**Autonomous scale wheel loader**

**Who and why**
- Robotics laboratories that study automatic digging and loading without the risk and cost of a full-size machine.
- Built to order, one customer at a time: 5 a year.

**Work**
- Carry 0.8 kg of crushed stone and tip it over a 130 mm high side wall.
- Prise with 35 N at the bucket's tips, its floor flat on the ground.
- Push into a pile with 35 N; travel at 0.25 m/s.
- Raise a full bucket through its whole travel in 6 s.
- Cut at least as wide as its own tyres.
- Turn inside a 1.1 m circle, bucket and tail included.
- Keep all four wheels down with one on a 15 mm stone.

**Control and safety**
- Measure wheel travel, steering, lift and tilt.
- Radio overrides the computer.
- One switch on the machine stops all drives; the load stays up.
- Under overload, boom and bucket yield as a full-size loader's do, without damage.

**Limits**
- 700 mm long and 400 mm high in any working position; 250 mm wide when steered straight; 8 kg.
- Half an hour's work at 30 W mean, from 7.4 V packs.
- Outdoors in dry weather: dust, grit, knocks.

**Must fit**
- Stereo depth camera, 124 x 29 x 26 mm, 1/4-20 socket; aimed by hand, with the bucket in view at every steering angle.
- Single-board computer, 85 x 56 mm, holes 58 x 49 mm.
- NP-F camcorder battery, 38 x 70 x 61 mm.
- Model wheels with a 12 mm hexagon.

**Price**
- €12,000 a machine, tooling included.

**Maker**
- A small engineering firm with machining, fabrication, printing and an electronics bench. Local suppliers cast, mould, form, cut gears, heat-treat and coat.

# The design

**What the pile asks of the machine**

I plan grip and hold-down on 7 kg, or 69 N. The parts as drawn come to about 7.9 kg, so these sums err on the safe side. With grip of 0.65 on packed gravel, four driven wheels push 45 N. Two driven wheels carrying half the weight would push 22 N and miss the 35 N, so all four drive.

Stone at about 1.5 kg/l makes 0.8 kg a 0.53 l load. Level with its cut-back sides, the bucket has a section of roughly 27 cm². Over 161 mm that holds about 0.43 l, so the load has to heap. The side cutters bring the bucket to 166.6 mm wide, against 166 mm over the tyres.

Prising tries to lift the tail. I estimate the centre of mass 8 mm behind mid-wheelbase, so 69 N x 0.124 m = 8.6 N m holds the tail down. With the tips 210 mm ahead of the front axle, that allows 41 N. A 0.9 kg steel tail weight gives 3 N m of this; without it the limit is 27 N. The 8 kg limit argues against more ballast.

**Turning in 1.1 m**

Steered rear wheels are the obvious alternative. At 30° lock and 232 mm wheelbase, the turning centre lies 402 mm from the centre line. The tail corner then sweeps √(472² + 352²) = 589 mm, a 1.18 m circle.

Hinging the frame 38° each way puts the front axle on a 339 mm radius and the rear on 335 mm. The outer tooth sweeps about 480 mm, even with the boom level: a 0.96 m circle. The two radii are so close that the axles can stay geared together, without a centre differential.

The hinge has two 5 mm pins, 61 mm apart, in bronze bushes. The drive shaft passes between them. Its universal joints sit 15 mm either side of the hinge axis, so each bends half the steering angle and their speed errors cancel.

One ram steers. Its weakest case is pulling back from full left lock: 176 N x 14.5 mm = 2.6 N m. Twisting the tyres on the spot needs, at 7.9 kg, about 77 N x 0.65 x 20 mm = 1.0 N m. Loose stone will need more.

**Four wheels on uneven ground**

The front axle is clamped under the front frame. The rear axle rocks 8° about its pinion line, in two bronze bushes. Over a 128 mm track that is 18 mm of wheel height. Springs would do it too, but the bucket would then sink as it filled. Notches in the side plates stop the axle tubes.

**From one motor to four wheels**

A bought 0.8 N m, 175 rpm gearmotor drives 18, 18 and 24 teeth of module 1, then 12:30 bevels. Wheels turn at 175 / 3.33 = 52.5 rpm, which is 0.30 m/s on 110 mm tyres. After losses they get 2.4 N m, or 44 N of push. Their 5 N m peak makes 91 N, which I take as the cutting edge's load.

The idler lifts the 28 mm motor 1.2 mm clear of the front trunnion block. Without it, the motor would run into that block. The idler is bronze between two steel gears. At peak, the tooth load is 1.7 N m / 9 mm = 189 N, about 120 MPa in bending on a 5 mm face.

Hardened bevel sets with differentials are bought; cutting our own for ten axles a year would work against the price. The differential's case turns in two 6800 bearings. Each half shaft is pinned to one of its side gears and runs in a 686 near the wheel. That bearing's centre is 4.5 mm inboard of the tyre's, so the overhang is short.

**Rams that give way**

Screw rams hold a load unpowered, but a knock on the bucket goes straight into their threads and gears. Hydraulic rams yield at a relief valve, as the brief asks. A 10 mm bore and 5 mm rod at 3 MPa push 235 N and pull 176 N. Counterbalance cartridges trap the oil when the pump stops and relieve at 3.5 MPa. The thinnest plain barrel wall, 1.5 mm of brass, then sees 3.5 x 10 / (2 x 1.5) = 12 MPa.

Two rams lift. Their leverage is worst at the top: 470 N x 21 mm = 9.9 N m. A loaded bucket of 1.5 kg at 240 mm needs 3.5 N m. At 12 mm/s the 56 mm stroke takes 4.7 s and 0.11 l/min; the pump gives 0.4.

Tilt uses a Z-bar, so the ram pushes with its full piston when the bucket curls. With the floor flat, the lever and link turn 235 N into 5.6 N m, or 47 N at tips 118 mm from the pin. The same leverage with the ram pulling gives 35 N, less after the bucket's own weight.

At the top the bucket pin stands at 253 mm. With the floor 45° down, the teeth clear 149 mm.

**Plates, blocks and prints at five a year**

Casting patterns and fixtures for the front frame, at say €10,000, would add €2,000 to each of a year's machines. Instead, the front frame, boom and bucket are mostly laser-cut mild steel plate. Tabs, slots and shoulders locate the plates, so the weldments need little fixturing. Pin holes are reamed in line afterwards.

The rear frame is bolted: two 2 mm steel sides on milled aluminium cross members. It can be opened to reach the drive. Rods, pins and bushes are turned. Fenders, boxes, steps and lamps are printed in nylon, which needs no mould and allows hollow shapes.

**Seeing and measuring**

A mast on the deck would lose the bucket in a turn, so it stands on the front frame. A bought double-ball clamp aims the camera by hand, with its top near 357 mm. Sensors read a magnet on the upper hinge pin, targets on one lift rod and the tilt rod, and twelve magnets in the right rear hub.

**Two batteries, one switch**

Motors disturb a computer's supply, so the NP-F battery feeds the electronics and, of the drives, only the three small valve servos. A 14.8 Wh pack under the tail feeds drive and pump. Of the 30 W mean, computer and camera take up to 13.5 W, leaving 16.5 W: 8.3 Wh in half an hour.

The main switch is a latching stop button with a 40 mm red head, on the open right rear of the deck, because a hand caught by the boom can't wait for a small lever to be found. One pole cuts both motor controllers, 12 A at peak against its 15 A, and the other the valve servos. The lift and tilt hoses and the front wires cross above the hinge, close to its axis, so steering hardly stretches them. The camera lead has a free loop. Leads of different pin-out have different plugs.

**Putting it together and getting back in**

Axles, transfer case and rams are built on the bench. The rear frame closes round the drive, then takes its trays, pump, tank and valves, and its side boxes and steps. The front frame joins at the hinge; boom and bucket follow on clipped pins, then hoses, the remaining trim and wheels. The deck, on four posts, and the mast come last. For work on the valves the computer comes off first, by four screws, because it covers one of the deck's own. Four more screws and the leads then free the deck.

**Check against the brief**

The model lacks the control board's cover.

- Payload 0.8 kg: met by ram force; the heaped fill is to be tested.
- 130 mm wall: met, 149 mm.
- Prising 35 N: met by calculation, 47 N from the ram and 41 N before the tail lifts; to be tested. It falls to an estimated 24 N at full roll-back, the price of a compact linkage.
- Push 35 N: 44 N from the motor; grip to be tested.
- Speed: met, 0.30 m/s.
- Lift time: met, 4.7 s.
- Cutting width: met as drawn, 166.6 mm against 166 mm. That leaves 0.3 mm a side for the tyres' bulge under load, which has to be measured; if it is more, the side cutters must be thicker.
- Turning circle: met, 0.96 m.
- 15 mm stone: met, 18 mm.
- Sensing: sensors are fitted for steering, lift and tilt; the optical ones on the rams have yet to prove themselves in dust. Wheel travel comes in 29 mm steps from one wheel. At full rock its magnets move about 11 mm past the fixed sensor, so the signal there is to be tested.
- Radio override: receiver fitted; to be tested.
- Switch and held load: provided, with a large latching stop button; leakage to be tested. The wheels have no brake beyond the friction of the motor's gearbox. The steepest slope on which the gearbox holds the full machine has to be tested.
- Yielding under overload: relief at 3.5 MPa; to be tested.
- Size: met, about 615 mm long at full reach, 205 mm wide with leads when steered straight, and under 400 mm high.
- Mass: about 7.9 kg estimated from the parts as drawn. Oil, hoses and leads come on top and may take it past 8 kg; to be weighed. If it is over, the tail weight can lose 0.2 kg: 2 N x 0.342 m = 0.7 N m, which brings the tail's limit in prising from 41 N to 38 N.
- Half an hour: met by calculation; to be tested.
- Dry outdoor use: missed. The control board is open to dust, which keeps its plugs in reach. It must get a cover before release. The leads bow down into the plugs from up to 65 mm above the board, so a sealed side entry for them has to be worked out, with a lid that opens to the plugs and a way out for the computer's warm air, which rises through the slots under the board. Dust, knocks and the computer's cooling are then to be tested.
- Camera, computer, battery and wheel fits: met, with a 1/4-20 stud, posts at 58 x 49 mm, an NP-F plate and 12 mm hexagons.
- Bucket in view: the camera turns with the bucket; its view over the whole lift is to be tested. With the bucket on the ground, the tips lie about 51° below the camera, which is drawn aimed only 9° down, so it must be aimed lower. Whether one aim covers the whole lift has to be worked out from the camera's field of view.
- Price: not costed; parts, labour and tooling must be added up against the €12,000 before release. Self-locating plates, printed trim and bought bevel sets serve it.

design.py (build123d, millimetres) builds the pieces and their assembly, and ends with product, the parts list, where each made piece names the folder of its shop programs. Part 1 of 4:

FILE: design.py
"""Autonomous scale wheel loader: articulated, four-wheel drive, hydraulic steering, lift and tilt.

The machine is laid out with x forward, y to its left and z up, from the ground midway between the axles.
"""

from math import acos, atan2, cos, degrees, dist, hypot, pi, radians, sin, sqrt, tan

from build123d import *


# Axles and wheels; sizes along an axle count from the machine's centre plane
AXLE_X, AXLE_Z = 116, 55
TYRE_R, TYRE_W, WHEEL_Y, TREAD_BLOCKS = 55, 38, 64, 26
RIM_R, BEAD_R, RIM_FACE, CAP_FLANGE = 29.5, 26.5, 75.5, 3
HUB_BOLTS, HUB_BOLT_R, HEX_AF, HEX_END = 12, 15.75, 12, 70  # 12 mm model wheel hexagon
HUB_PIN_Y, CUP_FLOOR, CUP_PIN_Y, CUP_END, CARRIER_R, CARRIER_SEAT = 66.5, 15, 19, 23, 7.6, (8, 13)
WHEEL_MAGNET = (4, 2)
CASE_R, CASE_HALF, CASE_BORE, CASE_BOSS, CASE_SCREW_R = 18.5, 10, 26, 21, 15.75
TUBE_D, TUBE_END, TUBE_FLANGE = 16, 62, 2.5
SLEEVE_SEAT, SLEEVE_FROM, SLEEVE_TO, PINION_PIN, PINION_END, STUB_TO = 14, 14, 40, 46, 50, 33
NEEDLE_D, NEEDLE_L, THRUST_T = 9, 9, 1  # HK0509 needle bearing and its thrust washer
BEVEL_MODULE, PINION_TEETH, CROWN_TEETH = 0.8, 12, 30
SADDLE_PITCH, SADDLE_H, SADDLE_Y, SADDLE_NOSE, SADDLE_DRAW = 25, 17, 30, 28, 0.3
ROCK = 8

# Transfer case
MODULE, SMALL_TEETH, OUTPUT_TEETH, IDLER_ANGLE, MOTOR_RATIO = 1, 18, 24, 60, 51
TRANSFER_BACK, TRANSFER_FLOOR, TRANSFER_FACE, COVER_FACE = -45, -39, -28, -22
GEAR_HUB, GEAR_FACE, GEAR_LENGTH, GEAR_BORE, IDLER_BORE, BACKLASH = 5.5, 5, 10.9, 5.02, 4.04, 0.1
IDLER_OFFSET = MODULE * (SMALL_TEETH + OUTPUT_TEETH) / 2
OUTPUT_AT = (0, AXLE_Z)
IDLER_AT = (IDLER_OFFSET * cos(radians(IDLER_ANGLE)), AXLE_Z + IDLER_OFFSET * sin(radians(IDLER_ANGLE)))
MOTOR_AT = (IDLER_AT[0], IDLER_AT[1] + MODULE * SMALL_TEETH)
MOTOR_SCREWS = [(MOTOR_AT[0] + s, MOTOR_AT[1]) for s in (-10, 10)]
COVER_SCREWS = [(-19, 43), (19, 43), (28.5, 79), (28.5, 103)]
COVER_DOWEL = (-19, 64)
SHAFT_D, SHAFT_FLAT, OUTPUT_FROM, OUTPUT_PIN, OUTPUT_TO = 5, 2, -56, -52, -15
SOCKET_BORE, SOCKET_LIP, SOCKET_FLOOR, SLOT_W, SLOT_DEPTH = 5.4, 3, 8.5, 2.06, 4.5  # the propeller shafts float on their drive pins
STEADY_BORE, STEADY_SEAT = 7, 13
CARDAN_HALF, YOKE_SCREW, KEY_HOLE = 15, 9.5, 6

# Rear frame
FRAME_HALF, SIDE_T, FRAME_FRONT, FRAME_TOP, FRAME_BOTTOM = 33, 2, -4, 112, 34
SIDE_OUT = FRAME_HALF + SIDE_T
BULKHEAD_T, BEAM_X, TAIL_FRONT, TAIL_END, TAIL_BOTTOM, TAIL_TOP = 10, -125, -212, -240, 60, 90
TRUNNION_OFFSET, TRUNNION_BOTTOM, TRUNNION_TOP, TRAY_T = 28, 38, 76, 2
TRUNNION_X = [-AXLE_X + TRUNNION_OFFSET, -AXLE_X - TRUNNION_OFFSET]
POST_X, POST_Y, POST_H = [FRAME_FRONT - BULKHEAD_T / 2, BEAM_X], 29, 50
BULKHEAD_SCREWS = [(POST_X[0], z) for z in (42, 99)]
TRANSFER_SCREWS = [(-40, z) for z in (44, 64)]
TRUNNION_SCREW_Z = (48, 66)
TAIL_SCREWS = [(TAIL_FRONT + 5, z) for z in (64, 71)]
TAIL_BAR_FACE, WEIGHT_SCREWS = TAIL_FRONT + 10, [(-11, 68), (11, 68)]
BEAM_SCREW = (BEAM_X, FRAME_TOP - 13)
SIDE_SCREWS = [*BULKHEAD_SCREWS, *TRANSFER_SCREWS, *[(x, z) for x in TRUNNION_X for z in TRUNNION_SCREW_Z], *TAIL_SCREWS, BEAM_SCREW]
ANCHOR_FLOOR, ANCHOR_SCREWS = -75.5, [(-79, 81), (-79, 91)]
BOX_SCREWS, STEP_SCREWS = [(-19, 57), (-19, 89)], [(-14, 64), (-14, 82)]
GUARD_SCREWS, GRILLE_SCREWS = [(-88, 120), (-152, 106)], [(-205, 85), (-184, 85)]
BOX_FRONT, BOX_BACK, BOX_OUT, BOX_BOTTOM, BOX_TOP = -2.5, -30, 66, 51, 104
BOX_TAB_SCREW, BUMPER_AT = (30, 94), (43, 75)
TRAY_SCREW_Y, HOUSING_SCREW_Y = 18, 7
TANK_X, TANK_L, TANK_W, TANK_H, TANK_SCREW_Y = -222, 32, 62, 34, 20
TANK_FLOOR, TANK_GASKET, TANK_LID = 7, 0.8, 6
SUCTION_AT, RETURN_AT, PUMP_INLET, SUCTION_BORE, SUCTION_AXIS = (-18, 11), (14, 24), (5, 23), 3.2, 6
TANK_CORNERS = [(x * (TANK_L / 2 - 3.5), y * (TANK_W / 2 - 3.5)) for x in (-1, 1) for y in (-1, 1)]
PUMP_AT, PUMP_SCREWS, VALVE_AT, VALVE_SCREWS = (-180, 18.5), (-8, 22), (-86, -14), (-18, 18)
CONTROLLER_X, CONTROLLER_Y, TRAY_GROMMET_AT, TRAY_GROMMET_HOLE = (-184, -160), -19, (-196, -0.25), 7
PACK_AT, PACK_SIZE, PACK_PLUG_AT, FUSE_AT = (-186, -10), (68, 35, 19), (-209, 21), (-172, 22)

# Steering hinge
HINGE_X, HINGE_Z, HINGE_PIN, HINGE_SEAT, TONGUE_T, FORK_GAP, FORK_T, STEER = 6, (40, 101), 5, 7, 5, 6, 3, 38
HINGE_GRIP, HINGE_HEAD, HINGE_WAIST, MAGNET_RECESS, TONGUE_HALF, TONGUE_CHAMFER = FORK_GAP + 2 * FORK_T + 2, 2, 4.7, 1.5, 7, 0.5
RAM_Z, STEER_BASE, STEER_EYE = 86, (-69.5, -19), (11, -21)

# Front frame
PLATE_T, WEB_IN, LONG_GAP, SHORT_GAP = 3, 17, 18, 7
LONG_GRIP, SHORT_GRIP = LONG_GAP + 2 * PLATE_T, SHORT_GAP + 2 * PLATE_T
ARM_Y = WEB_IN + LONG_GRIP / 2
TOWER_OUT = WEB_IN + LONG_GRIP
BACK_X, SHELF_Z, SHELF_END, BRIDGE_Z = 48, AXLE_Z + TUBE_D / 2, 140, 122
BRIDGE_T, BRIDGE_EAR, FOOT_STUD, BACK_TOP = 8, 60, 8, 107
# Tabs, from and to along their edge, which set every plate for welding
TONGUE_TAB, HORN_TAB, RIB_TAB, RIB_Y, WEB_TAB, WEB_HOOK = (-10, 10), (-22, -13), (74, 88), 13.5, (58, 82), (98, 104)
SHELF_BACK_TAB, SHELF_SIDE_TAB, BACK_TABS, NOSE_TAB, TILT_LUG_TAB = (24, 34), (66, 76), [(42, 54), (84, 94)], (63, 72), (54, 66)
SHELF_TOP = SHELF_Z + PLATE_T
NOSE_FOOT, NOSE_SLOPE, NOSE_LENGTH, NOSE_T = 126, 52.5, 72, 2
FENDER_R, FENDER_T, FENDER_OUT = 63.5, 1.6, 85
FENDER_SCREWS = [(AXLE_X + 57 * cos(radians(a)), AXLE_Z + 57 * sin(radians(a))) for a in (118, 166)]
FLAP_SCREWS = [(y, 54) for y in (50, 76)]
LAMP_SCREWS, LAMP_AT, LAMP_LEDS = [(77, 120), (84, 120)], (80, 62, 145), (-4, 4)

# Boom and Z-bar, (x, z) as the machine stands
BOOM_PIVOT, LIFT_BASE, LIFT_EYE, TILT_BASE = (68, 135), (60, 84), (174, 123), (91, 134)
LEVER_TOP = (187, 182)
LEVER_PIVOT, LEVER_FOOT, CROSS_BAR = (179, 138), (190, 88), (153, 141)
ARM_T, PIN_D, BUSH_D, LEVER_CHAMFER = 5, 4, 6, 0.8
CROSS_BAR_D, LUG_SEAT, ARM_SEAT, ARM_SOCKET, BAR_FLAT = 14, 12, 9, 3.8, 1
ARM_TIP, ARM_CROWN = 6, (153, 96, 58)
LEVER_FORKS = (LEVER_FOOT[1] + 14, LEVER_TOP[1] - 11)
LIFT_RANGE = [-28, 52]

# Bucket: u runs along its floor from the back, v up from the floor
BUCKET_ORIGIN, BUCKET_TILT, BUCKET_HALF, BUCKET_SIDE_T, WEAR_T = (266.5, 95), 52, 80.5, 2, 0.8
SHELL_T, HEEL_R, HEEL_SWEEP, FLOOR_END, BACK_LENGTH, SPILL_HALF, SPILL_DROP = 1.5, 22, 124, 56, 52.5, 59, 9
EDGE_T, EDGE_DROP, LIP_U, LIP_SLOPE, EDGE_BEVEL, EDGE_LAND, EDGE_HOLE = 2.5, 1, 95.5, 0.222, 30, 0.6, 2
TOOTH_PITCH, TOOTH_W, TEETH, RIBS = 22, 6, 8, 6
SKID_RECESS, TOOTH_GROOVE, FINGER_W, FINGER_L = -1.7, -1.4, 12, 1.5
BUCKET_PIN, BUCKET_LINK, BUCKET_LUG_TAB, LINK_LUG_TAB = (-7, 29), (-16, 52), (4, 12), (11, 21)
GUARD_BAR_D, GUARD_RIB_T, GUARD_BARS = 2, 2, [(33 + 0.35 * k, 80.3 + 3.1 * k) for k in range(4)]

# Rams: sizes along a ram count from its base pin
BORE, ROD_D, BARREL_D, HEAD_D, HEAD_L = 10, 5, 13, 17, 10
PISTON_L, GLAND_T, GLAND_REACH, GLAND_SCREWS, GLAND_SCREW_R = 5, 3, 7.5, 10, 6.8
BASE_PORT, HEAD_PORT, ROD_END, ROD_THREAD, PISTON_NOSE, PISTON_THREAD, ELBOW_THREAD = 2.8, 7, 12, 4.5, 3.5, 5.3, 3.2
# Stroke, shortest length and floor of the bore. The pistons end every travel: the bucket rolls back 39 degrees on the ground and 62 at most as it rises, and dumps 45 at the top
LIFT_RAM, TILT_RAM, STEER_RAM = (56, 96, 8), (26, 83, 22), (26.5, 66.3, 8)
TILT_SENSOR_AT, TILT_SENSOR_EAR, HOLDER_T, TILT_TARGET_T = (20.5, 37), 11.5, 8, 5

# Deck
DECK_Z, DECK_T, DECK_FRONT, DECK_END, DECK_HALF = FRAME_TOP + TRAY_T + POST_H, 2, 0, -226, 72
DECK_TOP = DECK_Z + DECK_T
GROMMET_AT, GROMMET_HOLE, SWITCH_AT, REGULATOR_AT = (-97, 4), 18, (-192, -42), (-79, 59)
SWITCH_THREAD, SWITCH_NUT, SWITCH_DEPTH = 22, 10, 31
SWITCH_POLES, DECK_FUSE_AT, TIE_X, TIE_Y = (4, -4), (-66.5, 30), -200, 3.5 - DECK_HALF
OUTRIGGER_SCREWS = [(-AXLE_X + x, y) for x in (-13, 13) for y in (-64, -44)]
SPACER_Y, SPACER_H, RING_FACE, RING_T, RING_Z = (-94, -78), 17, -104, 8, 59
COMPUTER_AT, COMPUTER_SIZE, COMPUTER_FEET, LID_T, LID_BOSS = (-158, 40), (92, 63, 27), 3, 2, 6
SBC_HOLES = [(x, y) for x in (-18, 40) for y in (-24.5, 24.5)]  # 58 x 49, of an 85 x 56 single-board computer
SBC_Z, SBC_T, LID_POST_FLOOR, CASE_EAR_T, CLINCH_HOLE = 8.5, 1.6, 2.6, 4, 4.2
POWER_SOCKET, CARD_AT = (32.3, 29.2, 3.2), (31, -1.1)  # USB-C mouth and microSD card on the computer
BOARD_SIZE, BOARD_HOLES = (76, 58, 1.6), [(x, y) for x in (-34, 34) for y in (-25, 25)]
SIGNAL_PLUGS, LAMP_PLUGS, SWITCH_PLUG, TERMINAL_AT = [(5.8 * (k - 4.5), -21) for k in range(10)], [(13, 23.5), (22.5, 23.5)], (-11.6, -6), (32.5, 7)
PH, EH, XH = (2, 4.5, 6, 8), (2.5, 3.8, 6, 8.1), (2.5, 5.75, 7, 9.8)  # JST series: pitch, width, height of the socket, and height with its plug
# Each pin-out has its own series or number of ways, so that no lead fits a socket of another kind
CONTROLLER_PLUGS, SERVO_PLUGS, INPUT_PLUGS = SIGNAL_PLUGS[:2], SIGNAL_PLUGS[2:5], SIGNAL_PLUGS[5:]
SHOE_AT, SHOE_H, SHOE_SCREW_Y, CELL_SIZE = (-39, 36), 10, 24, (38, 70, 61)  # NP-F camcorder battery
CONTACTS, CONTACT_Y = [(-7, 1.6), (7, 1.6)], 4 - CELL_SIZE[1] / 2

# Mast
BALL_D, NECK_D, MAST_FOOT, MAST_LEAN, MAST_SPAN, MAST_LENGTH = 25.4, 8.5, (52, 15, 162), 6, 134, 150
MAST_W, MAST_GAP, MAST_T, MAST_CHAMFER, NOTCH_R, MAST_POCKET, SPRING_POCKET, HEAD_POCKET = 28, 3, 14, 6, 7.5, 8, 5, 3
MAST_BOLT_L, KNOB_H, KNOB_THREAD = 40, 15, 12.5
CAMERA_SEAT, CAMERA_AIM, CAMERA_SIZE = 31, (-2, 9, 2), (26, 124, 29)
STUD_L, STUD_PROUD, STUD_DEPTH, STUD_SOCKET = 12.7, 4.5, 10.2, 6  # ISO 1222 tripod connection, 1/4-20

PRESS, RUN, TIGHT = 0.03, 0.04, 0.02  # a pressed bush is so much over size, a running pin so much under, the seat of a dowel so much under
END_PLAY, CLIP_PLAY = 0.6, 0.5  # between welded lugs and what turns in them, and under a pin's clip
LEAD_IN, BUSH_LEAD_IN, FORK_FLARE, TAB_PLAY = 0.4, 0.3, 0.8, 0.2
SEAT_685, SEAT_686, SEAT_6800, DOWEL_SEAT, CROSS_PIN_SEAT = 11 - TIGHT / 2, 13 - TIGHT / 2, 19 - TIGHT / 2, 4 - TIGHT, 2 - TIGHT
JOURNAL = SHAFT_D + 0.008  # m5, in the 685 bearings
PITCH = {1.6: 0.35, 2: 0.4, 2.5: 0.45, 3: 0.5, 4: 0.7, 5: 0.8, 6: 1, 6.35: 1.27, 8: 1.25}
ADD, CUT, KEEP = Mode.ADD, Mode.SUBTRACT, Mode.INTERSECT
FORE, AFT, LEFT, RIGHT, UP, DOWN = (1, 0, 0), (-1, 0, 0), (0, 1, 0), (0, -1, 0), (0, 0, 1), (0, 0, -1)
SIDES = (1, -1)


# Sketches


def outline(*corners):
    """A face through corners (u, v), or (u, v, radius) where the corner is rounded."""
    points, ends, edges = [Vector(*c[:2]) for c in corners], [], []
    for k, corner in enumerate(corners):
        here = points[k]
        back, on = (points[k - 1] - here).normalized(), (points[(k + 1) % len(points)] - here).normalized()
        radius, half = corner[2] if len(corner) > 2 else 0, radians(back.get_angle(on)) / 2
        run = radius / tan(half)
        ends.append((here + back * run, here + (back + on).normalized() * (radius / sin(half) - radius) if radius else None, here + on * run))
    for k, (start, middle, end) in enumerate(ends):
        if middle is not None:
            edges.append(Edge.make_three_point_arc(start, middle, end))
        if (ends[(k + 1) % len(ends)][0] - end).length > 1e-6:
            edges.append(Edge.make_line(end, ends[(k + 1) % len(ends)][0]))
    return Face(Wire(edges))


def belt(*circles):
    """A face whose edge runs anticlockwise round circles (u, v, radius); 0 is a corner, a negative radius a hollow."""
    normals = [atan2(b[1] - a[1], b[0] - a[0]) - acos((a[2] - b[2]) / dist(a[:2], b[:2])) for a, b in zip(circles, (*circles[1:], circles[0]))]
    on = lambda c, angle: Vector(c[0] + c[2] * cos(angle), c[1] + c[2] * sin(angle))
    edges = []
    for k, circle in enumerate(circles):
        if circle[2]:
            sweep = (normals[k] - normals[k - 1]) % (2 * pi) - (2 * pi if circle[2] < 0 else 0)
            edges.append(Edge.make_three_point_arc(*(on(circle, normals[k - 1] + sweep * f) for f in (0, 0.5, 1))))
        edges.append(Edge.make_line(on(circle, normals[k]), on(circles[(k + 1) % len(circles)], normals[k])))
    return Face(Wire(edges))


def rect(u0, u1, v0, v1, radius=0):
    return outline((u0, v0, radius), (u1, v0, radius), (u1, v1, radius), (u0, v1, radius))


def slot(u0, u1, v0, v1):
    """The opening for a tab of those sizes."""
    (u0, u1), (v0, v1) = sorted((u0, u1)), sorted((v0, v1))
    return rect(u0 - TAB_PLAY / 2, u1 + TAB_PLAY / 2, v0 - TAB_PLAY / 2, v1 + TAB_PLAY / 2)


def discs(centres, d):
    return [Face(Wire.make_circle(d / 2, Plane((u, v, 0)))) for u, v in centres]


def disc(d, u=0, v=0):
    return discs([(u, v)], d)


def polar(radius, angle, centre=(0, 0)):
    return centre[0] + radius * cos(radians(angle)), centre[1] + radius * sin(radians(angle))


def bolt_circle(radius, count, start=0):
    return [polar(radius, start + 360 * k / count) for k in range(count)]


def hexagon(across_flats, radius=0):
    return outline(*[(*p, radius) for p in bolt_circle(across_flats / sqrt(3), 6, 30)])


def spur_teeth(teeth):
    """Involute teeth at 20 degrees, the first on +u."""
    pitch_r = MODULE * teeth / 2
    base_r, tip_r, root_r = pitch_r * cos(radians(20)), pitch_r + MODULE, pitch_r - 1.25 * MODULE
    involute = lambda r: tan(acos(base_r / r)) - acos(base_r / r)
    half = lambda r: degrees((pi * MODULE / 2 - BACKLASH) / (2 * pitch_r) + involute(pitch_r) - involute(max(r, base_r)))
    flank = [(r, half(r)) for r in (base_r, (base_r + pitch_r) / 2, pitch_r + 0.2 * MODULE, tip_r)]
    edges, step = [], 360 / teeth
    for k in range(teeth):
        rise, fall = ([polar(r, k * step + way * a) for r, a in flank] for way in (-1, 1))
        root = [polar(root_r, k * step + a) for a in (-half(0), half(0), step / 2, step - half(0))]
        edges += [Edge.make_line(root[0], rise[0]), Edge.make_spline([Vector(p) for p in rise]), Edge.make_three_point_arc(rise[-1], polar(tip_r, k * step), fall[-1]),
                  Edge.make_spline([Vector(p) for p in fall[::-1]]), Edge.make_line(fall[0], root[1]), Edge.make_three_point_arc(*root[1:])]
    return Face(Wire(edges))


# Features of the part that is being built


def pad(plane, way, sketch, start, end, mode):
    for_each = sketch if isinstance(sketch, list) else [sketch]
    extrude([Location(Vector(way) * start) * (plane * face) for face in for_each], amount=end - start, dir=way, mode=mode)


def plan(sketch, z0, z1, mode=ADD):
    """Extrudes a sketch drawn in (x, y)."""
    pad(Plane.XY, UP, sketch, z0, z1, mode)


def side(sketch, y0, y1, mode=ADD):
    """Extrudes a sketch drawn in (x, z)."""
    pad(Plane.XZ, LEFT, sketch, y0, y1, mode)


def front(sketch, x0, x1, mode=ADD):
    """Extrudes a sketch drawn in (y, z)."""
    pad(Plane.YZ, FORE, sketch, x0, x1, mode)


def place(point, way=UP, x=None):
    """A frame at the point, with its z along the way."""
    return Location(Plane(point, x_dir=x, z_dir=way))


def turned(*corners, at=(Location(),), mode=ADD):
    """Revolves the half section (r, z) about z, at each of the given places."""
    section = corners[0] if len(corners) == 1 else outline(*corners)
    solid = Solid.revolve(Plane.XZ * section, 360, Axis.Z)
    add([where * solid for where in at], mode=mode)


def drilled(points, way, d, depth):
    """Blind holes that end in the point of a 140 degree drill."""
    turned((0, 0), (d / 2, 0), (d / 2, depth), (0, depth + d / 2 * tan(radians(20))), at=[place(p, way) for p in points], mode=CUT)


def tapped(points, way, size, depth):
    """Blind metric threads, drilled two pitches deeper."""
    core, floor = round((size - PITCH[size]) * 20) / 40, depth + 2 * PITCH[size]
    turned((0, 0), (size / 2, 0), (size / 2, depth), (core, depth), (core, floor), (0, floor + core * tan(radians(20))), at=[place(p, way) for p in points], mode=CUT)


def lead_in(points, way, d):
    """Chamfers the mouths of bores."""
    turned((0, 0), (d / 2 + LEAD_IN, 0), (d / 2, LEAD_IN), (0, LEAD_IN), at=[place(p, way) for p in points], mode=CUT)


def flare(tip, way, x0, x1):
    """Opens the mouth of a fork whose tines end at that z and point that way."""
    half, root = SHORT_GAP / 2, tip - way * FORK_FLARE
    front(outline((-half, root), (half, root), (half + FORK_FLARE, tip), (-half - FORK_FLARE, tip)), x0, x1, CUT)


def handed(make_left):
    with BuildPart() as part:
        add(make_left().mirror(Plane.XZ))
    return part.part


def flat_plate(sketch, thickness, holes=()):
    """A plate on z = 0, with holes given as lists of sketches."""
    with BuildPart() as part:
        plan(sketch, 0, thickness)
        for hole in holes:
            plan(hole, 0, thickness, CUT)
    return part.part


def side_plate(sketch, thickness, holes=()):
    """An upright plate, evenly about y = 0."""
    with BuildPart() as part:
        side(sketch, -thickness / 2, thickness / 2)
        for hole in holes:
            side(hole, -thickness / 2, thickness / 2, CUT)
    return part.part


def turned_part(*corners):
    with BuildPart() as part:
        turned(*corners)
    return part.part


def in_bucket(u, v):
    return polar(hypot(u, v), degrees(atan2(v, u)) + BUCKET_TILT, BUCKET_ORIGIN)


def on_back(run, lift=0):
    """A point of the bucket shell's sloping back, so far from the heel and so far outside it."""
    return polar(run, 180 - HEEL_SWEEP, polar(HEEL_R + lift, 270 - HEEL_SWEEP, (HEEL_R, HEEL_R)))


def back_tab(tab):
    """A tab through the shell's sloping back."""
    return outline(on_back(tab[0], 0.5), on_back(tab[0], -SHELL_T), on_back(tab[1], -SHELL_T), on_back(tab[1], 0.5))


def on_nose(run, lift=0):
    return polar(run, 180 - NOSE_SLOPE, polar(lift, 90 - NOSE_SLOPE, (NOSE_FOOT, SHELF_TOP)))


def barrel_length(ram):
    return ram[2] + PISTON_L + ram[0] + GLAND_REACH


def rod_length(ram):
    return ram[1] - ram[2] - PISTON_L - ROD_END


BUCKET_HINGE, LINK_END = in_bucket(*BUCKET_PIN), in_bucket(*BUCKET_LINK)
REAR_CROSS, FRONT_CROSS = HINGE_X - CARDAN_HALF, HINGE_X + CARDAN_HALF
YOKE_SCREW_X = FRONT_CROSS + YOKE_SCREW
CASE_SCREWS = bolt_circle(CASE_SCREW_R, 4, 45)
GLAND_HOLES = bolt_circle(GLAND_SCREW_R, GLAND_SCREWS, 180 / GLAND_SCREWS)
WHEEL_MAGNETS = bolt_circle(HUB_BOLT_R, HUB_BOLTS, 180 / HUB_BOLTS)
BUCKET_LUG_Y = [s * ARM_Y + k * (SHORT_GAP + PLATE_T) / 2 for s in SIDES for k in SIDES]
SHELL_SLOTS = [(*tab, y - PLATE_T / 2, y + PLATE_T / 2) for tab, places in ((BUCKET_LUG_TAB, BUCKET_LUG_Y), (LINK_LUG_TAB, [s * (SHORT_GAP + PLATE_T) / 2 for s in SIDES])) for y in places]
FINGERS = [(FLOOR_END, FLOOR_END + FINGER_L, (k - 0.5) * FINGER_W, (k + 0.5) * FINGER_W) for k in (-3, -1, 1, 3)]
RIB_PITCH = (2 * SPILL_HALF - GUARD_RIB_T) / (RIBS - 1)
TOOTH_Y = [(k - (TEETH - 1) / 2) * TOOTH_PITCH for k in range(TEETH)]
SADDLE_SCREWS = [*[(AXLE_X + s * SADDLE_PITCH / 2, y * SADDLE_Y) for y in SIDES for s in SIDES], *[(AXLE_X - SADDLE_NOSE, s * SADDLE_PITCH / 2) for s in SIDES]]


# Axles: the pinion enters from -x


def make_axle_case():
    with BuildPart() as part:
        side(disc(2 * CASE_R), -CASE_HALF, CASE_HALF)
        side(rect(-CASE_BOSS, CASE_BOSS, -9.5, 9.5, 1), -CASE_HALF, CASE_HALF)
        fillet([e for e in part.edges().filter_by(Axis.Y) if abs(abs(e.center().Z) - 9.5) < 0.01 and abs(e.center().X) < CASE_R], 3.5)
        side(disc(CASE_BORE), -CASE_HALF, CASE_HALF, CUT)
        front(disc(SLEEVE_SEAT), -CASE_BOSS, CASE_BOSS, CUT)
        for s in SIDES:
            lead_in([(s * CASE_BOSS, 0, 0)], (-s, 0, 0), SLEEVE_SEAT)
            lead_in([(0, s * CASE_HALF, 0)], (0, -s, 0), CASE_BORE)
            tapped([(x, s * CASE_HALF, z) for x, z in CASE_SCREWS], (0, -s, 0), 2, 4.5)
    return part.part


def make_axle_tube():
    flange, spigot, (mouth, floor), seat = CASE_HALF + TUBE_FLANGE, CASE_BORE / 2 - 0.02, CARRIER_SEAT, SEAT_6800 / 2
    with BuildPart() as part:
        turned((seat + LEAD_IN, mouth), (spigot - 0.4, mouth), (spigot, mouth + 0.4), (spigot, CASE_HALF), (CASE_R, CASE_HALF), (CASE_R, flange - 0.5), (CASE_R - 0.5, flange),
               (13.3, flange), (13.3, 14.5, 2), (TUBE_D / 2, 18.2, 1), (TUBE_D / 2, TUBE_END - 0.4), (TUBE_D / 2 - 0.4, TUBE_END),
               (6.8, TUBE_END), (SEAT_686 / 2, TUBE_END - 0.3), (SEAT_686 / 2, TUBE_END - 5), (5.5, TUBE_END - 5),
               (5.5, floor + 1), (8.4, floor + 1), (8.4, floor), (seat, floor), (seat, mouth + LEAD_IN))  # seats of a 686 and a 6800 bearing
        plan(discs(CASE_SCREWS, 2.4), CASE_HALF, flange, CUT)
    return part.part


def make_pinion_sleeve():  # carries a needle bearing behind the teeth and a 685 at the far end; its outside is the rear axle's trunnion
    seat, journal = (SLEEVE_SEAT + PRESS) / 2, (TUBE_D - RUN) / 2
    near, far = (NEEDLE_D - TIGHT / 2) / 2, SEAT_685 / 2
    return turned_part((near + 0.3, SLEEVE_FROM), (seat - 0.4, SLEEVE_FROM), (seat, SLEEVE_FROM + 0.4), (seat, CASE_BOSS), (journal, CASE_BOSS), (journal, SLEEVE_TO - 0.5), (journal - 0.5, SLEEVE_TO),
                       (far + 0.3, SLEEVE_TO), (far, SLEEVE_TO - 0.3), (far, SLEEVE_TO - 5), (4.75, SLEEVE_TO - 5), (4.75, SLEEVE_TO - 6), (4, SLEEVE_TO - 6),
                       (4, SLEEVE_FROM + NEEDLE_L), (near, SLEEVE_FROM + NEEDLE_L), (near, SLEEVE_FROM + 0.3))


def make_trunnion_stub():
    seat, journal = (SLEEVE_SEAT + PRESS) / 2, (TUBE_D - RUN) / 2
    return turned_part((0, SLEEVE_FROM), (seat - 0.4, SLEEVE_FROM), (seat, SLEEVE_FROM + 0.4), (seat, CASE_BOSS), (journal, CASE_BOSS), (journal, STUB_TO - 0.5), (journal - 0.5, STUB_TO), (0, STUB_TO))


def make_nose_cap():
    seat = (SLEEVE_SEAT + PRESS) / 2
    return turned_part((0, SLEEVE_FROM), (seat - 0.4, SLEEVE_FROM), (seat, SLEEVE_FROM + 0.4), (seat, CASE_BOSS), (7.9, CASE_BOSS), (7.9, CASE_BOSS + 3.5, 3), (0, CASE_BOSS + 3.5))


def make_axle_shaft():  # one for each wheel, pinned in a side gear's cup
    inner, neck = CUP_FLOOR + 0.5, CUP_END + 0.5
    with BuildPart() as part:
        turned((0, inner), (2.6, inner), (3, inner + 0.4), (3, neck), (3.6, neck), (4, neck + 0.4), (4, TUBE_END - 5.4), (3.6, TUBE_END - 5.05), (3, TUBE_END - 5.05),
               (3, HEX_END - 0.6), (2.7, HEX_END - 0.3), (2, HEX_END - 0.3), (2, 79.4), (1.6, 79.8), (0, 79.8))
        front(discs([(0, CUP_PIN_Y), (0, HUB_PIN_Y)], CROSS_PIN_SEAT), -4, 4, CUT)
    return part.part


HEX_HUB_SECTION = [(3.02, TUBE_END + 0.05), (4, TUBE_END + 0.05), (4, TUBE_END + 1), (6.7, TUBE_END + 1), (6.7, HEX_END - 0.5), (6.2, HEX_END), (3.02, HEX_END)]


def make_hex_hub():
    with BuildPart() as part:
        turned(*HEX_HUB_SECTION)
        plan(hexagon(HEX_AF), TUBE_END, HEX_END, KEEP)
        front(disc(2, 0, HUB_PIN_Y), -7, 7, CUT)
    return part.part


RIM_IN, RIM_OUT, HEX_MOUTH, HEX_LEAD_IN = WHEEL_Y - TYRE_W / 2, WHEEL_Y + TYRE_W / 2, HEX_AF + 2.4, 2
RIM_SECTION = [(2.1, WHEEL_Y), (24, WHEEL_Y, 1), (24, RIM_IN), (RIM_R - 1.5, RIM_IN), (RIM_R - 1.5, RIM_IN + 2.5), (BEAD_R, RIM_IN + 2.5), (BEAD_R, RIM_OUT - 2.5), (RIM_R, RIM_OUT - 2.5), (RIM_R, RIM_OUT, 1),
               (27, RIM_OUT, 1), (22.5, RIM_OUT - 2.5, 1.5), (22, RIM_FACE, 1), (6.5, RIM_FACE), (6.5, RIM_FACE - 1.5), (2.1, RIM_FACE - 1.5)]


def make_rim():
    with BuildPart() as part:
        turned(*RIM_SECTION)
        plan(hexagon(HEX_AF + 0.1, 1.1), WHEEL_Y, HEX_END, CUT)
        turned((0, WHEEL_Y), (HEX_MOUTH / 2, WHEEL_Y), (HEX_MOUTH / 2 - HEX_LEAD_IN, WHEEL_Y + HEX_LEAD_IN), (0, WHEEL_Y + HEX_LEAD_IN), mode=CUT)
        tapped([(*p, RIM_FACE) for p in bolt_circle(HUB_BOLT_R, HUB_BOLTS)], DOWN, 1.6, 3.6)
    return part.part


CAP_TOP, MAGNET_POCKET = RIM_FACE + 6.3, WHEEL_MAGNET[0] + 0.1
CAP_SECTION = [(8, RIM_FACE), (18.5, RIM_FACE), (18.5, RIM_FACE + CAP_FLANGE, 0.8), (13, RIM_FACE + CAP_FLANGE), (13, CAP_TOP, 1.2), (0, CAP_TOP), (0, CAP_TOP - 1.5), (8, CAP_TOP - 1.5)]


def make_hub_cap():
    with BuildPart() as part:
        turned(*CAP_SECTION)
        plan(discs(bolt_circle(HUB_BOLT_R, HUB_BOLTS), 1.8), RIM_FACE, RIM_FACE + CAP_FLANGE, CUT)
        plan(discs(WHEEL_MAGNETS, MAGNET_POCKET), RIM_FACE, RIM_FACE + WHEEL_MAGNET[1] + 0.1, CUT)  # the rim shuts the encoder's magnets in
        plan([rect(-11.5, 11.5, -0.55, 0.55, 0.55), rect(-0.55, 0.55, -11.5, 11.5, 0.55)], CAP_TOP - 0.3, CAP_TOP, CUT)  # cross as wide as the cutter
    return part.part


def make_tyre():
    half, bead = TYRE_W / 2, BEAD_R + 0.03
    both = lambda points: [*points, *[(p[0], -p[1], *p[2:]) for p in points[::-1]]]
    tread = Solid.revolve(Plane.XZ * outline(*both([(46, half - 1), (48, half), (52.6, half - 0.4, 1), (TYRE_R, 8, 20)])), 360, Axis.Z)
    step = 2 * pi * TYRE_R / TREAD_BLOCKS
    shoulder = [(-5.6, 21), (5.6, 21), (5.6, 12.6), (0, 7.8), (-5.6, 12.6)]
    middle = [(3.3, 10.8), (-2.2, 6), (-5.4, 2.6), (-4, -0.4), (-8.6, -6), (-3.3, -10.8), (2.2, -6), (5.4, -2.6), (4, 0.4), (8.6, 6)]
    blocks = []
    for shape, turn in ((shoulder, -0.25), ([(u, -v) for u, v in shoulder], 0.25), (middle, 0)):
        prism = Solid.extrude(Pos(45, 0, 0) * (Plane.YZ * outline(*shape)), Vector(12, 0, 0))
        blocks.append(Rot(0, 0, turn * step * 180 / (pi * TYRE_R)) * (prism & tread).solid())
    with BuildPart() as part:
        turned(*both([(bead, half - 2.55), (RIM_R + 0.2, half - 2.55), (RIM_R + 0.2, half - 1.2), (32.5, half - 1.2), (33, half - 0.4), (45, half - 0.2), (45.4, half - 0.9), (46.3, half - 1.3), (50.6, half - 1.6, 1), (52.5, 8, 15)]))
        turned(*both([(bead - 1, 11), (31, 11), (33, 14.5, 2), (47.5, 14.5, 5)]), mode=CUT)
        add([Rot(0, 0, 360 * k / TREAD_BLOCKS) * b for k in range(TREAD_BLOCKS) for b in blocks])
    return part.part


def make_saddle():  # stops short of the shelf, so that its screws squeeze the tube
    with BuildPart() as part:
        side(outline((-16, TUBE_D / 2 - SADDLE_DRAW), (-16, TUBE_D / 2 - SADDLE_H), (-8.5, TUBE_D / 2 - SADDLE_H, 1.6), (-5, -12, 3), (5, -12, 3), (8.5, TUBE_D / 2 - SADDLE_H, 1.6), (16, TUBE_D / 2 - SADDLE_H), (16, TUBE_D / 2 - SADDLE_DRAW)), -4, 4)
        side(belt((0, 0, TUBE_D / 2), (0, 20, TUBE_D / 2)), -4, 4, CUT)
        plan(discs([(s * SADDLE_PITCH / 2, 0) for s in SIDES], 3.4), -12, 8, CUT)
    return part.part


def bevel_gear(teeth, mate, body):
    """A bevel gear with its apex at the origin; the teeth stop at the pitch cone."""
    heel_r, heel_z = BEVEL_MODULE * teeth / 2, BEVEL_MODULE * mate / 2
    cone = degrees(atan2(heel_r, heel_z))
    gap = Solid.extrude(Plane.XY * outline((0.4, -0.7), (0.4, 0.7), (-0.9, 0.25), (-0.9, -0.25)), Vector(0, 0, 6))
    with BuildPart() as part:
        turned((heel_r * 0.7 - 0.03, heel_z * 0.7 + 0.03), (heel_r - 0.03, heel_z + 0.03), *body)
        add([Rot(0, 0, 360 * k / teeth) * Rot(0, cone, 0) * Pos(0, 0, 8.3) * gap for k in range(teeth)], mode=CUT)
    return part.part


def make_bevel_pinion():
    back, r = SLEEVE_FROM - THRUST_T, JOURNAL / 2
    with BuildPart() as part:
        add(bevel_gear(PINION_TEETH, CROWN_TEETH, [(4.2, back), (r, back), (r, PINION_END - 0.6), (r - 0.6, PINION_END), (0, PINION_END), (0, 8.43)]))
        front(disc(CROSS_PIN_SEAT, 0, PINION_PIN), -r, r, CUT)
    return part.part


def make_crown_wheel():
    return bevel_gear(CROWN_TEETH, PINION_TEETH, [(11.4, 7), (CARRIER_R, 7), (CARRIER_R, 3.6)])


def make_differential_case():  # carries the crown wheel between two 6800 bearings; its two planet gears are left out
    shoulder, end = CARRIER_SEAT
    half = [(CARRIER_R, 7), (6.3, 7), (6.3, shoulder), (5, shoulder), (5, end - 0.3), (4.7, end), (3.53, end), (3.53, 5.6), (6.3, 5.6)]
    return turned_part(*half, *[(r, -z) for r, z in half[::-1]])


def make_side_gear():  # with the cup that takes an axle shaft; its teeth are left out
    neck = CARRIER_SEAT[1] + 0.3
    with BuildPart() as part:
        turned((0, 0.03), (2.6, 0.03), (6, 4), (6, 5.55), (3.5, 5.55), (3.5, neck), (4.9, neck), (4.9, CUP_END), (3.4, CUP_END), (3.02, CUP_END - 0.4), (3.02, CUP_FLOOR), (0, CUP_FLOOR))
        front(disc(2, 0, CUP_PIN_Y), -5, 5, CUT)
    return part.part


# Transfer case and propeller shafts


def transfer_outline(right, left):
    return outline((right, TRUNNION_BOTTOM), (left, TRUNNION_BOTTOM), (left, 108), (-6, 108, 6), (-6, 71, 4), (right, 71))


def make_transfer_case():
    with BuildPart() as part:
        front(transfer_outline(-FRAME_HALF, FRAME_HALF), TRANSFER_BACK, TRANSFER_FACE)
        front([*disc(28, *OUTPUT_AT), *disc(23, *IDLER_AT), *disc(27, *MOTOR_AT)], TRANSFER_FLOOR, TRANSFER_FACE, CUT)
        front(disc(SEAT_685, *OUTPUT_AT), TRANSFER_FLOOR - 5, TRANSFER_FLOOR, CUT)
        front([*disc(9.5, *OUTPUT_AT), *disc(DOWEL_SEAT, *IDLER_AT), *disc(12, *MOTOR_AT), *discs(MOTOR_SCREWS, 2.9)], TRANSFER_BACK, TRANSFER_FLOOR, CUT)
        front(disc(DOWEL_SEAT, *COVER_DOWEL), TRANSFER_BACK, TRANSFER_FACE, CUT)
        lead_in([(TRANSFER_FLOOR, *OUTPUT_AT)], AFT, SEAT_685)
        plan(disc(4, TRANSFER_FLOOR + 3, MOTOR_AT[0]), MOTOR_AT[1], 108, CUT)  # way in for the set screw's key
        tapped([(TRANSFER_FACE, *p) for p in COVER_SCREWS], AFT, 3, 7)
        for s in SIDES:
            tapped([(x, s * FRAME_HALF, z) for x, z in TRANSFER_SCREWS], (0, -s, 0), 3, 7)
    return part.part


def make_transfer_cover():
    with BuildPart() as part:
        front(transfer_outline(-25, FRAME_HALF - 0.5), TRANSFER_FACE, COVER_FACE)
        front(disc(SEAT_685, *OUTPUT_AT), TRANSFER_FACE, TRANSFER_FACE + 5, CUT)
        front([*disc(9.5, *OUTPUT_AT), *discs([IDLER_AT, COVER_DOWEL], 4.02), *discs(COVER_SCREWS, 3.4)], TRANSFER_FACE, COVER_FACE, CUT)
        lead_in([(TRANSFER_FACE, *OUTPUT_AT)], FORE, SEAT_685)
        lead_in([(TRANSFER_FACE, *p) for p in (IDLER_AT, COVER_DOWEL)], FORE, 4.02)
    return part.part


def gear_section(teeth, bore):
    tip, end = MODULE * (teeth + 2) / 2, GEAR_HUB + GEAR_FACE
    return [(bore / 2, 0), (3.4, 0), (3.4, 0.4), (6.5, 0.4), (6.5, GEAR_HUB), (tip, GEAR_HUB), (tip, end), (3.4, end), (3.4, GEAR_LENGTH), (bore / 2, GEAR_LENGTH)]


def spur_gear(teeth, bore, set_screw):
    with BuildPart() as part:
        turned(*gear_section(teeth, bore))
        plan(disc(40), GEAR_HUB, GEAR_HUB + GEAR_FACE, CUT)
        plan(spur_teeth(teeth), GEAR_HUB, GEAR_HUB + GEAR_FACE)
        plan(disc(bore), 0, GEAR_LENGTH, CUT)
        if set_screw:
            side(disc(3, 0, 2.95), *sorted((0, 7 * set_screw)), CUT)
    return part.part


def make_motor_gear():
    return spur_gear(SMALL_TEETH, GEAR_BORE, 1)


def make_idler_gear():
    return spur_gear(SMALL_TEETH, IDLER_BORE, 0)


def make_output_gear():
    return spur_gear(OUTPUT_TEETH, GEAR_BORE, -1)


def make_output_shaft():
    length, gear = OUTPUT_TO - OUTPUT_FROM, TRANSFER_FLOOR - OUTPUT_FROM + 3
    with BuildPart() as part:
        turned((0, 0), (2.1, 0), (JOURNAL / 2, 0.4), (JOURNAL / 2, length - 0.4), (2.1, length), (0, length))
        front(disc(CROSS_PIN_SEAT, 0, OUTPUT_PIN - OUTPUT_FROM), -3, 3, CUT)
        for start, end in ((gear - 2.5, gear + 2.5), (length - 6, length)):
            plan(rect(-3, 3, -3, -SHAFT_FLAT), start, end, CUT)
    return part.part


SOCKET_X = AXLE_X - PINION_PIN + SOCKET_LIP
REAR_SHAFT_L = OUTPUT_PIN + SOCKET_LIP + SOCKET_X
FRONT_SHAFT_L = SOCKET_X - HINGE_X - CARDAN_HALF - 6
FRONT_SHAFT_NECK = SOCKET_X - BACK_X - PLATE_T - 0.3
SOCKET_MOUTH = [(SOCKET_BORE / 2, 0.5), (SOCKET_BORE / 2 + 0.5, 0), (5.1, 0), (5.5, 0.4)]


def make_rear_shaft():  # a loose sleeve: it takes up 0.4 of offset between the rocking axle and the transfer case
    with BuildPart() as part:
        turned(*SOCKET_MOUTH, *[(r, REAR_SHAFT_L - z) for r, z in SOCKET_MOUTH[::-1]])
        front([rect(-SLOT_W / 2, SLOT_W / 2, z, z + SLOT_DEPTH) for z in (0, REAR_SHAFT_L - SLOT_DEPTH)], -6, 6, CUT)
    return part.part


def make_front_shaft():  # runs in the steady bush, and floats on the pinion's pin
    length, r, bore = FRONT_SHAFT_L, (STEADY_BORE - 1.5 * RUN) / 2, SOCKET_BORE / 2
    with BuildPart() as part:
        turned(*SOCKET_MOUTH, (5.5, FRONT_SHAFT_NECK - 0.4), (5.1, FRONT_SHAFT_NECK), (r, FRONT_SHAFT_NECK), (r, length - 7.5), (r - 0.5, length - 7), (2.49, length - 7), (2.49, length - 0.6), (1.9, length), (0, length),
               (0, SOCKET_FLOOR + bore * tan(radians(20))), (bore, SOCKET_FLOOR))
        front(rect(-SLOT_W / 2, SLOT_W / 2, 0, SLOT_DEPTH), -6, 6, CUT)
        plan(rect(-3, 3, -3, -SHAFT_FLAT), length - 6, length, CUT)
    return part.part


def make_steady_bush():
    return flanged_bush(STEADY_BORE, STEADY_SEAT, PLATE_T, 15, 4)


def cardan_yoke(reach):
    """A yoke whose pin lies along x, with its hub toward +z."""
    with BuildPart() as part:
        front(belt((0, 0, 2.4), (0, 4, 2.4)), -6, 6)
        plan(rect(-3, 3, -3, 3), -3, 5.5, CUT)
        plan(rect(-6, 6, -6, 6), 5.5, reach)
        plan(disc(10), -3, reach, KEEP)
        front(disc(2.05), -5, 5, CUT)
    return part.part


def make_end_yoke():
    with BuildPart() as part:
        add(cardan_yoke(12.9))
        plan(disc(GEAR_BORE), 5.5, 13, CUT)
        lead_in([(0, 0, 12.9)], DOWN, GEAR_BORE)
        side(disc(3, 0, YOKE_SCREW), -5, 0, CUT)
    return part.part


def make_slip_yoke():
    with BuildPart() as part:
        add(cardan_yoke(19))
        plan(rect(-2.03, 2.03, -2.03, 2.03), 6.3, 19, CUT)
    return part.part


def make_bar_yoke():
    with BuildPart() as part:
        add(cardan_yoke(8.5))
        plan(rect(-2, 2, -2, 2), 8.5, 21.5)
    return part.part


def make_cardan_cross():
    with BuildPart() as part:
        plan(disc(2.8), -1.4, 1.4)
        for feature in (front, side):
            feature(disc(2.7), -2.95, 2.95)
            feature(disc(2), -4.8, 4.8)
    return part.part


def make_gearmotor():
    with BuildPart() as part:
        turned((2.55, 2), (5.98, 2), (5.98, 0), (14, 0), (14, -27), (13.6, -27), (13.6, -60, 1.5), (4, -60), (4, -62), (0, -62), (0, -4.1), (2.55, -4.1))
        plan(discs([(-10, 0), (10, 0)], 2.5), -5, 0, CUT)
        plan([rect(s * 9 - 0.3, s * 9 + 0.3, -1.4, 1.4) for s in SIDES], -64, -60)
    return part.part


def make_motor_shaft():
    with BuildPart() as part:
        plan(disc(SHAFT_D), -4, 16)
        plan(rect(-3, 3, SHAFT_FLAT, 3), 5, 16, CUT)
    return part.part


# Rear frame


def make_rear_side(anchor=False):
    notch = AXLE_Z + SIDE_OUT * tan(radians(ROCK)) + TUBE_D / 2 / cos(radians(ROCK))
    shape = outline((FRAME_FRONT, FRAME_BOTTOM, 1), (FRAME_FRONT, FRAME_TOP + TRAY_T, 1), (-72, FRAME_TOP + TRAY_T, 4), (-80, 124, 3), (-96, 124, 3), (-104, FRAME_TOP, 4), (-154, FRAME_TOP, 6), (-174, TAIL_TOP, 6),
                    (TAIL_FRONT, TAIL_TOP, 1), (TAIL_FRONT, 56, 4), (-192, TRUNNION_BOTTOM, 6), (-AXLE_X - 10, TRUNNION_BOTTOM, 2), (-AXLE_X - 10, notch, 9), (-AXLE_X + 10, notch, 9), (-AXLE_X + 10, TRUNNION_BOTTOM, 2),
                    (-60, TRUNNION_BOTTOM, 10), (-50, FRAME_BOTTOM, 10))
    return side_plate(shape, SIDE_T, [discs(SIDE_SCREWS + ANCHOR_SCREWS * anchor, 3.4), discs(BOX_SCREWS + GUARD_SCREWS + GRILLE_SCREWS, 2)])


def make_right_side():
    return make_rear_side(anchor=True)


def make_left_side():
    return make_rear_side()


def make_bulkhead():
    back = FRAME_FRONT - BULKHEAD_T
    fork = belt((HINGE_X, 0, 7), (FRAME_FRONT + 4, 18, -4), (FRAME_FRONT - 1, 18, 0), (FRAME_FRONT - 1, -18, 0), (FRAME_FRONT + 4, -18, -4))
    with BuildPart() as part:
        front(rect(-FRAME_HALF, FRAME_HALF, FRAME_BOTTOM, FRAME_TOP), back, FRAME_FRONT)
        for z in HINGE_Z:
            for s in SIDES:
                plan(fork, *sorted((z + s * FORK_GAP / 2, z + s * (FORK_GAP / 2 + FORK_T))))
        front([rect(-11, 11, 48, 66, 4), rect(-26.5, 8, 76, 94.5, 3), rect(13, 26, 72, 90, 3)], back, FRAME_FRONT, CUT)  # shaft, ram and wire windows
        plan(disc(HINGE_SEAT, HINGE_X, 0), FRAME_BOTTOM, FRAME_TOP, CUT)
        tapped([(POST_X[0], s * y, FRAME_TOP) for s in SIDES for y in (POST_Y, HOUSING_SCREW_Y)], DOWN, 3, 7)
        for s in SIDES:
            tapped([(x, s * FRAME_HALF, z) for x, z in BULKHEAD_SCREWS], (0, -s, 0), 3, 7)
            tapped([(FRAME_FRONT, s * BOX_TAB_SCREW[0], BOX_TAB_SCREW[1])], AFT, 2, 5)
    return part.part

def flanged_bush(bore, outside, length, flange_d, flange_t):
    """The flange lies below z = 0; the bore closes by about the interference as the bush is pressed in."""
    r, inner, c = (outside + PRESS) / 2, (bore + PRESS) / 2, BUSH_LEAD_IN
    return turned_part((inner, c - flange_t), (inner + c, -flange_t), (flange_d / 2, -flange_t), (flange_d / 2, 0), (r, 0), (r, length - c), (r - c, length), (inner + c, length), (inner, length - c))


def make_hinge_bush():
    return flanged_bush(HINGE_PIN, HINGE_SEAT, FORK_T + (FORK_GAP - TONGUE_T - END_PLAY) / 2, 10, (HINGE_GRIP - FORK_GAP) / 2 - FORK_T)


def make_trunnion_bush():
    return flanged_bush(TUBE_D, 18, 10, 21, TRUNNION_OFFSET - 5 - CASE_BOSS - 0.15)


def make_trunnion_block():
    with BuildPart() as part:
        front(rect(-FRAME_HALF, FRAME_HALF, TRUNNION_BOTTOM, TRUNNION_TOP), -5, 5)
        front(disc(18, 0, AXLE_Z), -5, 5, CUT)
        for s in SIDES:
            lead_in([(s * 5, 0, AXLE_Z)], (-s, 0, 0), 18)
            tapped([(0, s * FRAME_HALF, z) for z in TRUNNION_SCREW_Z], (0, -s, 0), 3, 7)
            tapped([(0, s * TRAY_SCREW_Y, TRUNNION_TOP)], DOWN, 3, 7)
            tapped([(0, s * TRAY_SCREW_Y, TRUNNION_BOTTOM)], UP, 3, 7)
    return part.part


def make_post_beam():
    low = BEAM_SCREW[1] - 4
    with BuildPart() as part:
        front(outline((-FRAME_HALF, low), (-22, low), (-22, FRAME_TOP - 7, 4), (22, FRAME_TOP - 7, 4), (22, low), (FRAME_HALF, low), (FRAME_HALF, FRAME_TOP), (-FRAME_HALF, FRAME_TOP)), -4, 4)
        for s in SIDES:
            tapped([(0, s * FRAME_HALF, BEAM_SCREW[1])], (0, -s, 0), 3, 7)
            tapped([(0, s * POST_Y, FRAME_TOP)], DOWN, 3, 7)
    return part.part


def make_ram_anchor():
    x, y = STEER_BASE
    with BuildPart() as part:
        plan(belt((-82.5, -FRAME_HALF, 0), (x - 3, -FRAME_HALF, 0), (x, y, 5), (-80.5, y + 3, 2)), RAM_Z - LONG_GRIP / 2, RAM_Z + LONG_GRIP / 2)
        side(rect(ANCHOR_FLOOR, 0, RAM_Z - LONG_GAP / 2, RAM_Z + LONG_GAP / 2), -FRAME_HALF, 0, CUT)
        plan(disc(PIN_D, x, y), 0, FRAME_TOP, CUT)
        tapped([(x, -FRAME_HALF, z) for x, z in ANCHOR_SCREWS], LEFT, 3, 7)
    return part.part


def make_tail_weight():
    with BuildPart() as part:
        plan(outline((TAIL_FRONT, -70, 2), (TAIL_FRONT, 70, 2), (TAIL_END + 4, 70, 3), (TAIL_END, 45, 20), (TAIL_END, -45, 20), (TAIL_END + 4, -70, 3)), TAIL_BOTTOM, TAIL_TOP)
        tapped([(TAIL_FRONT, *p) for p in WEIGHT_SCREWS], AFT, 4, 8)
        for s in SIDES:
            plan(disc(3.4, TANK_X, s * TANK_SCREW_Y), TAIL_BOTTOM, TAIL_TOP, CUT)
            plan(disc(6.5, TANK_X, s * TANK_SCREW_Y), TAIL_BOTTOM, TAIL_TOP - 16, CUT)
    return part.part


def make_tail_bar():
    with BuildPart() as part:
        front(rect(-FRAME_HALF, FRAME_HALF, TAIL_BOTTOM, TRUNNION_TOP), TAIL_FRONT, TAIL_BAR_FACE)
        front(discs(WEIGHT_SCREWS, 4.5), TAIL_FRONT, TAIL_BAR_FACE, CUT)
        for s in SIDES:
            tapped([(x, s * FRAME_HALF, z) for x, z in TAIL_SCREWS], (0, -s, 0), 3, 7)
            tapped([(TAIL_FRONT + 5, s * TRAY_SCREW_Y, TRUNNION_TOP)], DOWN, 3, 7)
    return part.part


def make_battery_tray():
    x, y = PACK_AT
    slots = [rect(x - 7, x + 7, *sorted((y + s * PACK_SIZE[1] / 2, y + s * (PACK_SIZE[1] / 2 + 3))), 1) for s in SIDES]
    return flat_plate(rect(-222, TRUNNION_X[1] + 5, -34.5, 34.5, 4), TRAY_T, [slots, discs([(TRUNNION_X[1], s * TRAY_SCREW_Y) for s in SIDES], 3.4)])


def make_pump_tray():
    screws = [(x, s * TRAY_SCREW_Y) for x in (TRUNNION_X[1], TAIL_FRONT + 5) for s in SIDES] + [(PUMP_AT[0] + x, PUMP_AT[1]) for x in PUMP_SCREWS]
    return flat_plate(rect(TAIL_FRONT + 0.5, TRUNNION_X[1] + 5, -32.5, 32.5, 2), TRAY_T, [discs(screws, 3.4), disc(TRAY_GROMMET_HOLE, *TRAY_GROMMET_AT)])


def make_valve_tray():
    half = [(FRAME_FRONT, 32.5, 1), (-17, 32.5, 2), (-22, 24.5, 3), (-112, 24.5, 3), (-117, 32.5, 2), (BEAM_X - 5, 32.5, 2)]
    screws = [*[(x, s * POST_Y) for x in POST_X for s in SIDES], *[(POST_X[0], s * HOUSING_SCREW_Y) for s in SIDES], *[(VALVE_AT[0] + x, VALVE_AT[1]) for x in VALVE_SCREWS]]
    return flat_plate(outline(*half, *[(x, -y, r) for x, y, r in half[::-1]]), TRAY_T, [discs(screws, 3.4)])


def make_grille():
    shape = outline((-238, TAIL_TOP + 0.5, 1), (-209, TAIL_TOP + 0.5, 1), (-209, 81, 2), (-178, 81, 2), (-178, 112, 3), (-238, 112, 3))
    mesh = [(-234.5 + 4 * k + 2 * (row % 2), 94 + 3.6 * row) for row in range(5) for k in range(14 - row % 2)]
    return side_plate(shape, 1, [discs(mesh, 2.8), discs(GRILLE_SCREWS, 2.4)])


def make_left_guard():
    crown = [(-60, 122, 5), (-80, 129, 15), (-125, 127, 40), (-152, 117, 30), (-172, 97)]
    under = [(-170.8, 95.8), (-151, 115.5, 28), (-124.7, 125.3, 38), (-80.2, 127.3, 13), (-61.6, 120.8, 3.5)]
    with BuildPart() as part:
        side(outline((-60, 106, 2), *crown, (-166, 91), (-150, 100, 20), (-135, 106, 20)), SIDE_OUT, SIDE_OUT + 1.6)
        side(outline((-60, 110), *crown, *under, (-61.6, 110)), SIDE_OUT, SIDE_OUT + 6)
        side(discs(GUARD_SCREWS, 2.4), SIDE_OUT, SIDE_OUT + 1.6, CUT)
    return part.part


def make_right_guard():
    return handed(make_left_guard)


def make_left_box():
    with BuildPart() as part:
        plan(rect(BOX_BACK, BOX_FRONT, SIDE_OUT, BOX_OUT, 0.8), BOX_BOTTOM, BOX_TOP)
        plan(rect(BOX_BACK + 1.5, BOX_FRONT - 1.5, SIDE_OUT + 2, BOX_OUT - 1.5, 1), BOX_BOTTOM + 1.5, BOX_TOP, CUT)
        front(outline((27, 86, 1), (SIDE_OUT + 1, 86), (SIDE_OUT + 1, BOX_TOP), (27, BOX_TOP, 3)), FRAME_FRONT, BOX_FRONT)
        side(discs(STEP_SCREWS, 5.5), BOX_OUT - 6, BOX_OUT - 1)
        front(disc(5.5, *BUMPER_AT), BOX_FRONT - 6, BOX_FRONT - 1)
        side(discs(STEP_SCREWS, 1.7), BOX_OUT - 6, BOX_OUT, CUT)
        front([*disc(1.7, *BUMPER_AT), *disc(2.4, *BOX_TAB_SCREW)], BOX_FRONT - 6, BOX_FRONT, CUT)
        side(discs(BOX_SCREWS, 2.4), SIDE_OUT, SIDE_OUT + 2, CUT)
        side(discs(BOX_SCREWS, 4.6), BOX_OUT - 1.5, BOX_OUT, CUT)  # way in for the screws
        side(disc(7, *BULKHEAD_SCREWS[1]), SIDE_OUT, SIDE_OUT + 2, CUT)
    return part.part


def make_right_box():
    return handed(make_left_box)


def make_left_steps():
    stringer = outline((BOX_OUT, 96), (76, 96, 1), (86, 54, 1), (84, 52), (84, 37, 1), (72, 37, 1), (72, 54), (BOX_OUT, 56))
    with BuildPart() as part:
        front(stringer, -10.6, -9)
        front(stringer, -40, -38.4)
        side(rect(-40, -9, 56, 96), BOX_OUT, BOX_OUT + 1.6)
        for z, inner, outer in ((37, 72, 84), (53, 68, 85), (72, BOX_OUT, 81), (91, BOX_OUT, 76.5)):
            plan(rect(-39, -10, inner, outer), z, z + 1.6)
            plan([rect(-39, -10, outer - 1.2 - 2.6 * k, outer - 2.6 * k) for k in range(3)], z + 1.6, z + 2.1)
        plan(outline((-38.4, 50), (-38.4, 79), (-46, 79), (-46, 77.4), (-40, 77.4), (-40, 50)), 86, BOX_TOP)
        side(discs(STEP_SCREWS, 2.5), BOX_OUT, BOX_OUT + 1.6, CUT)
    return part.part


def make_right_steps():
    return handed(make_left_steps)


def make_bumper():
    with BuildPart() as part:
        plan(rect(-6.5, 6.5, -7, 7, 2), 0, 11)
        fillet(part.edges().group_by(Axis.Z)[-1], 1.5)
        turned((0, 0), (1.25, 0), (1.25, 1.6), (2.4, 1.6), (2.4, 11), (0, 11), mode=CUT)
    return part.part
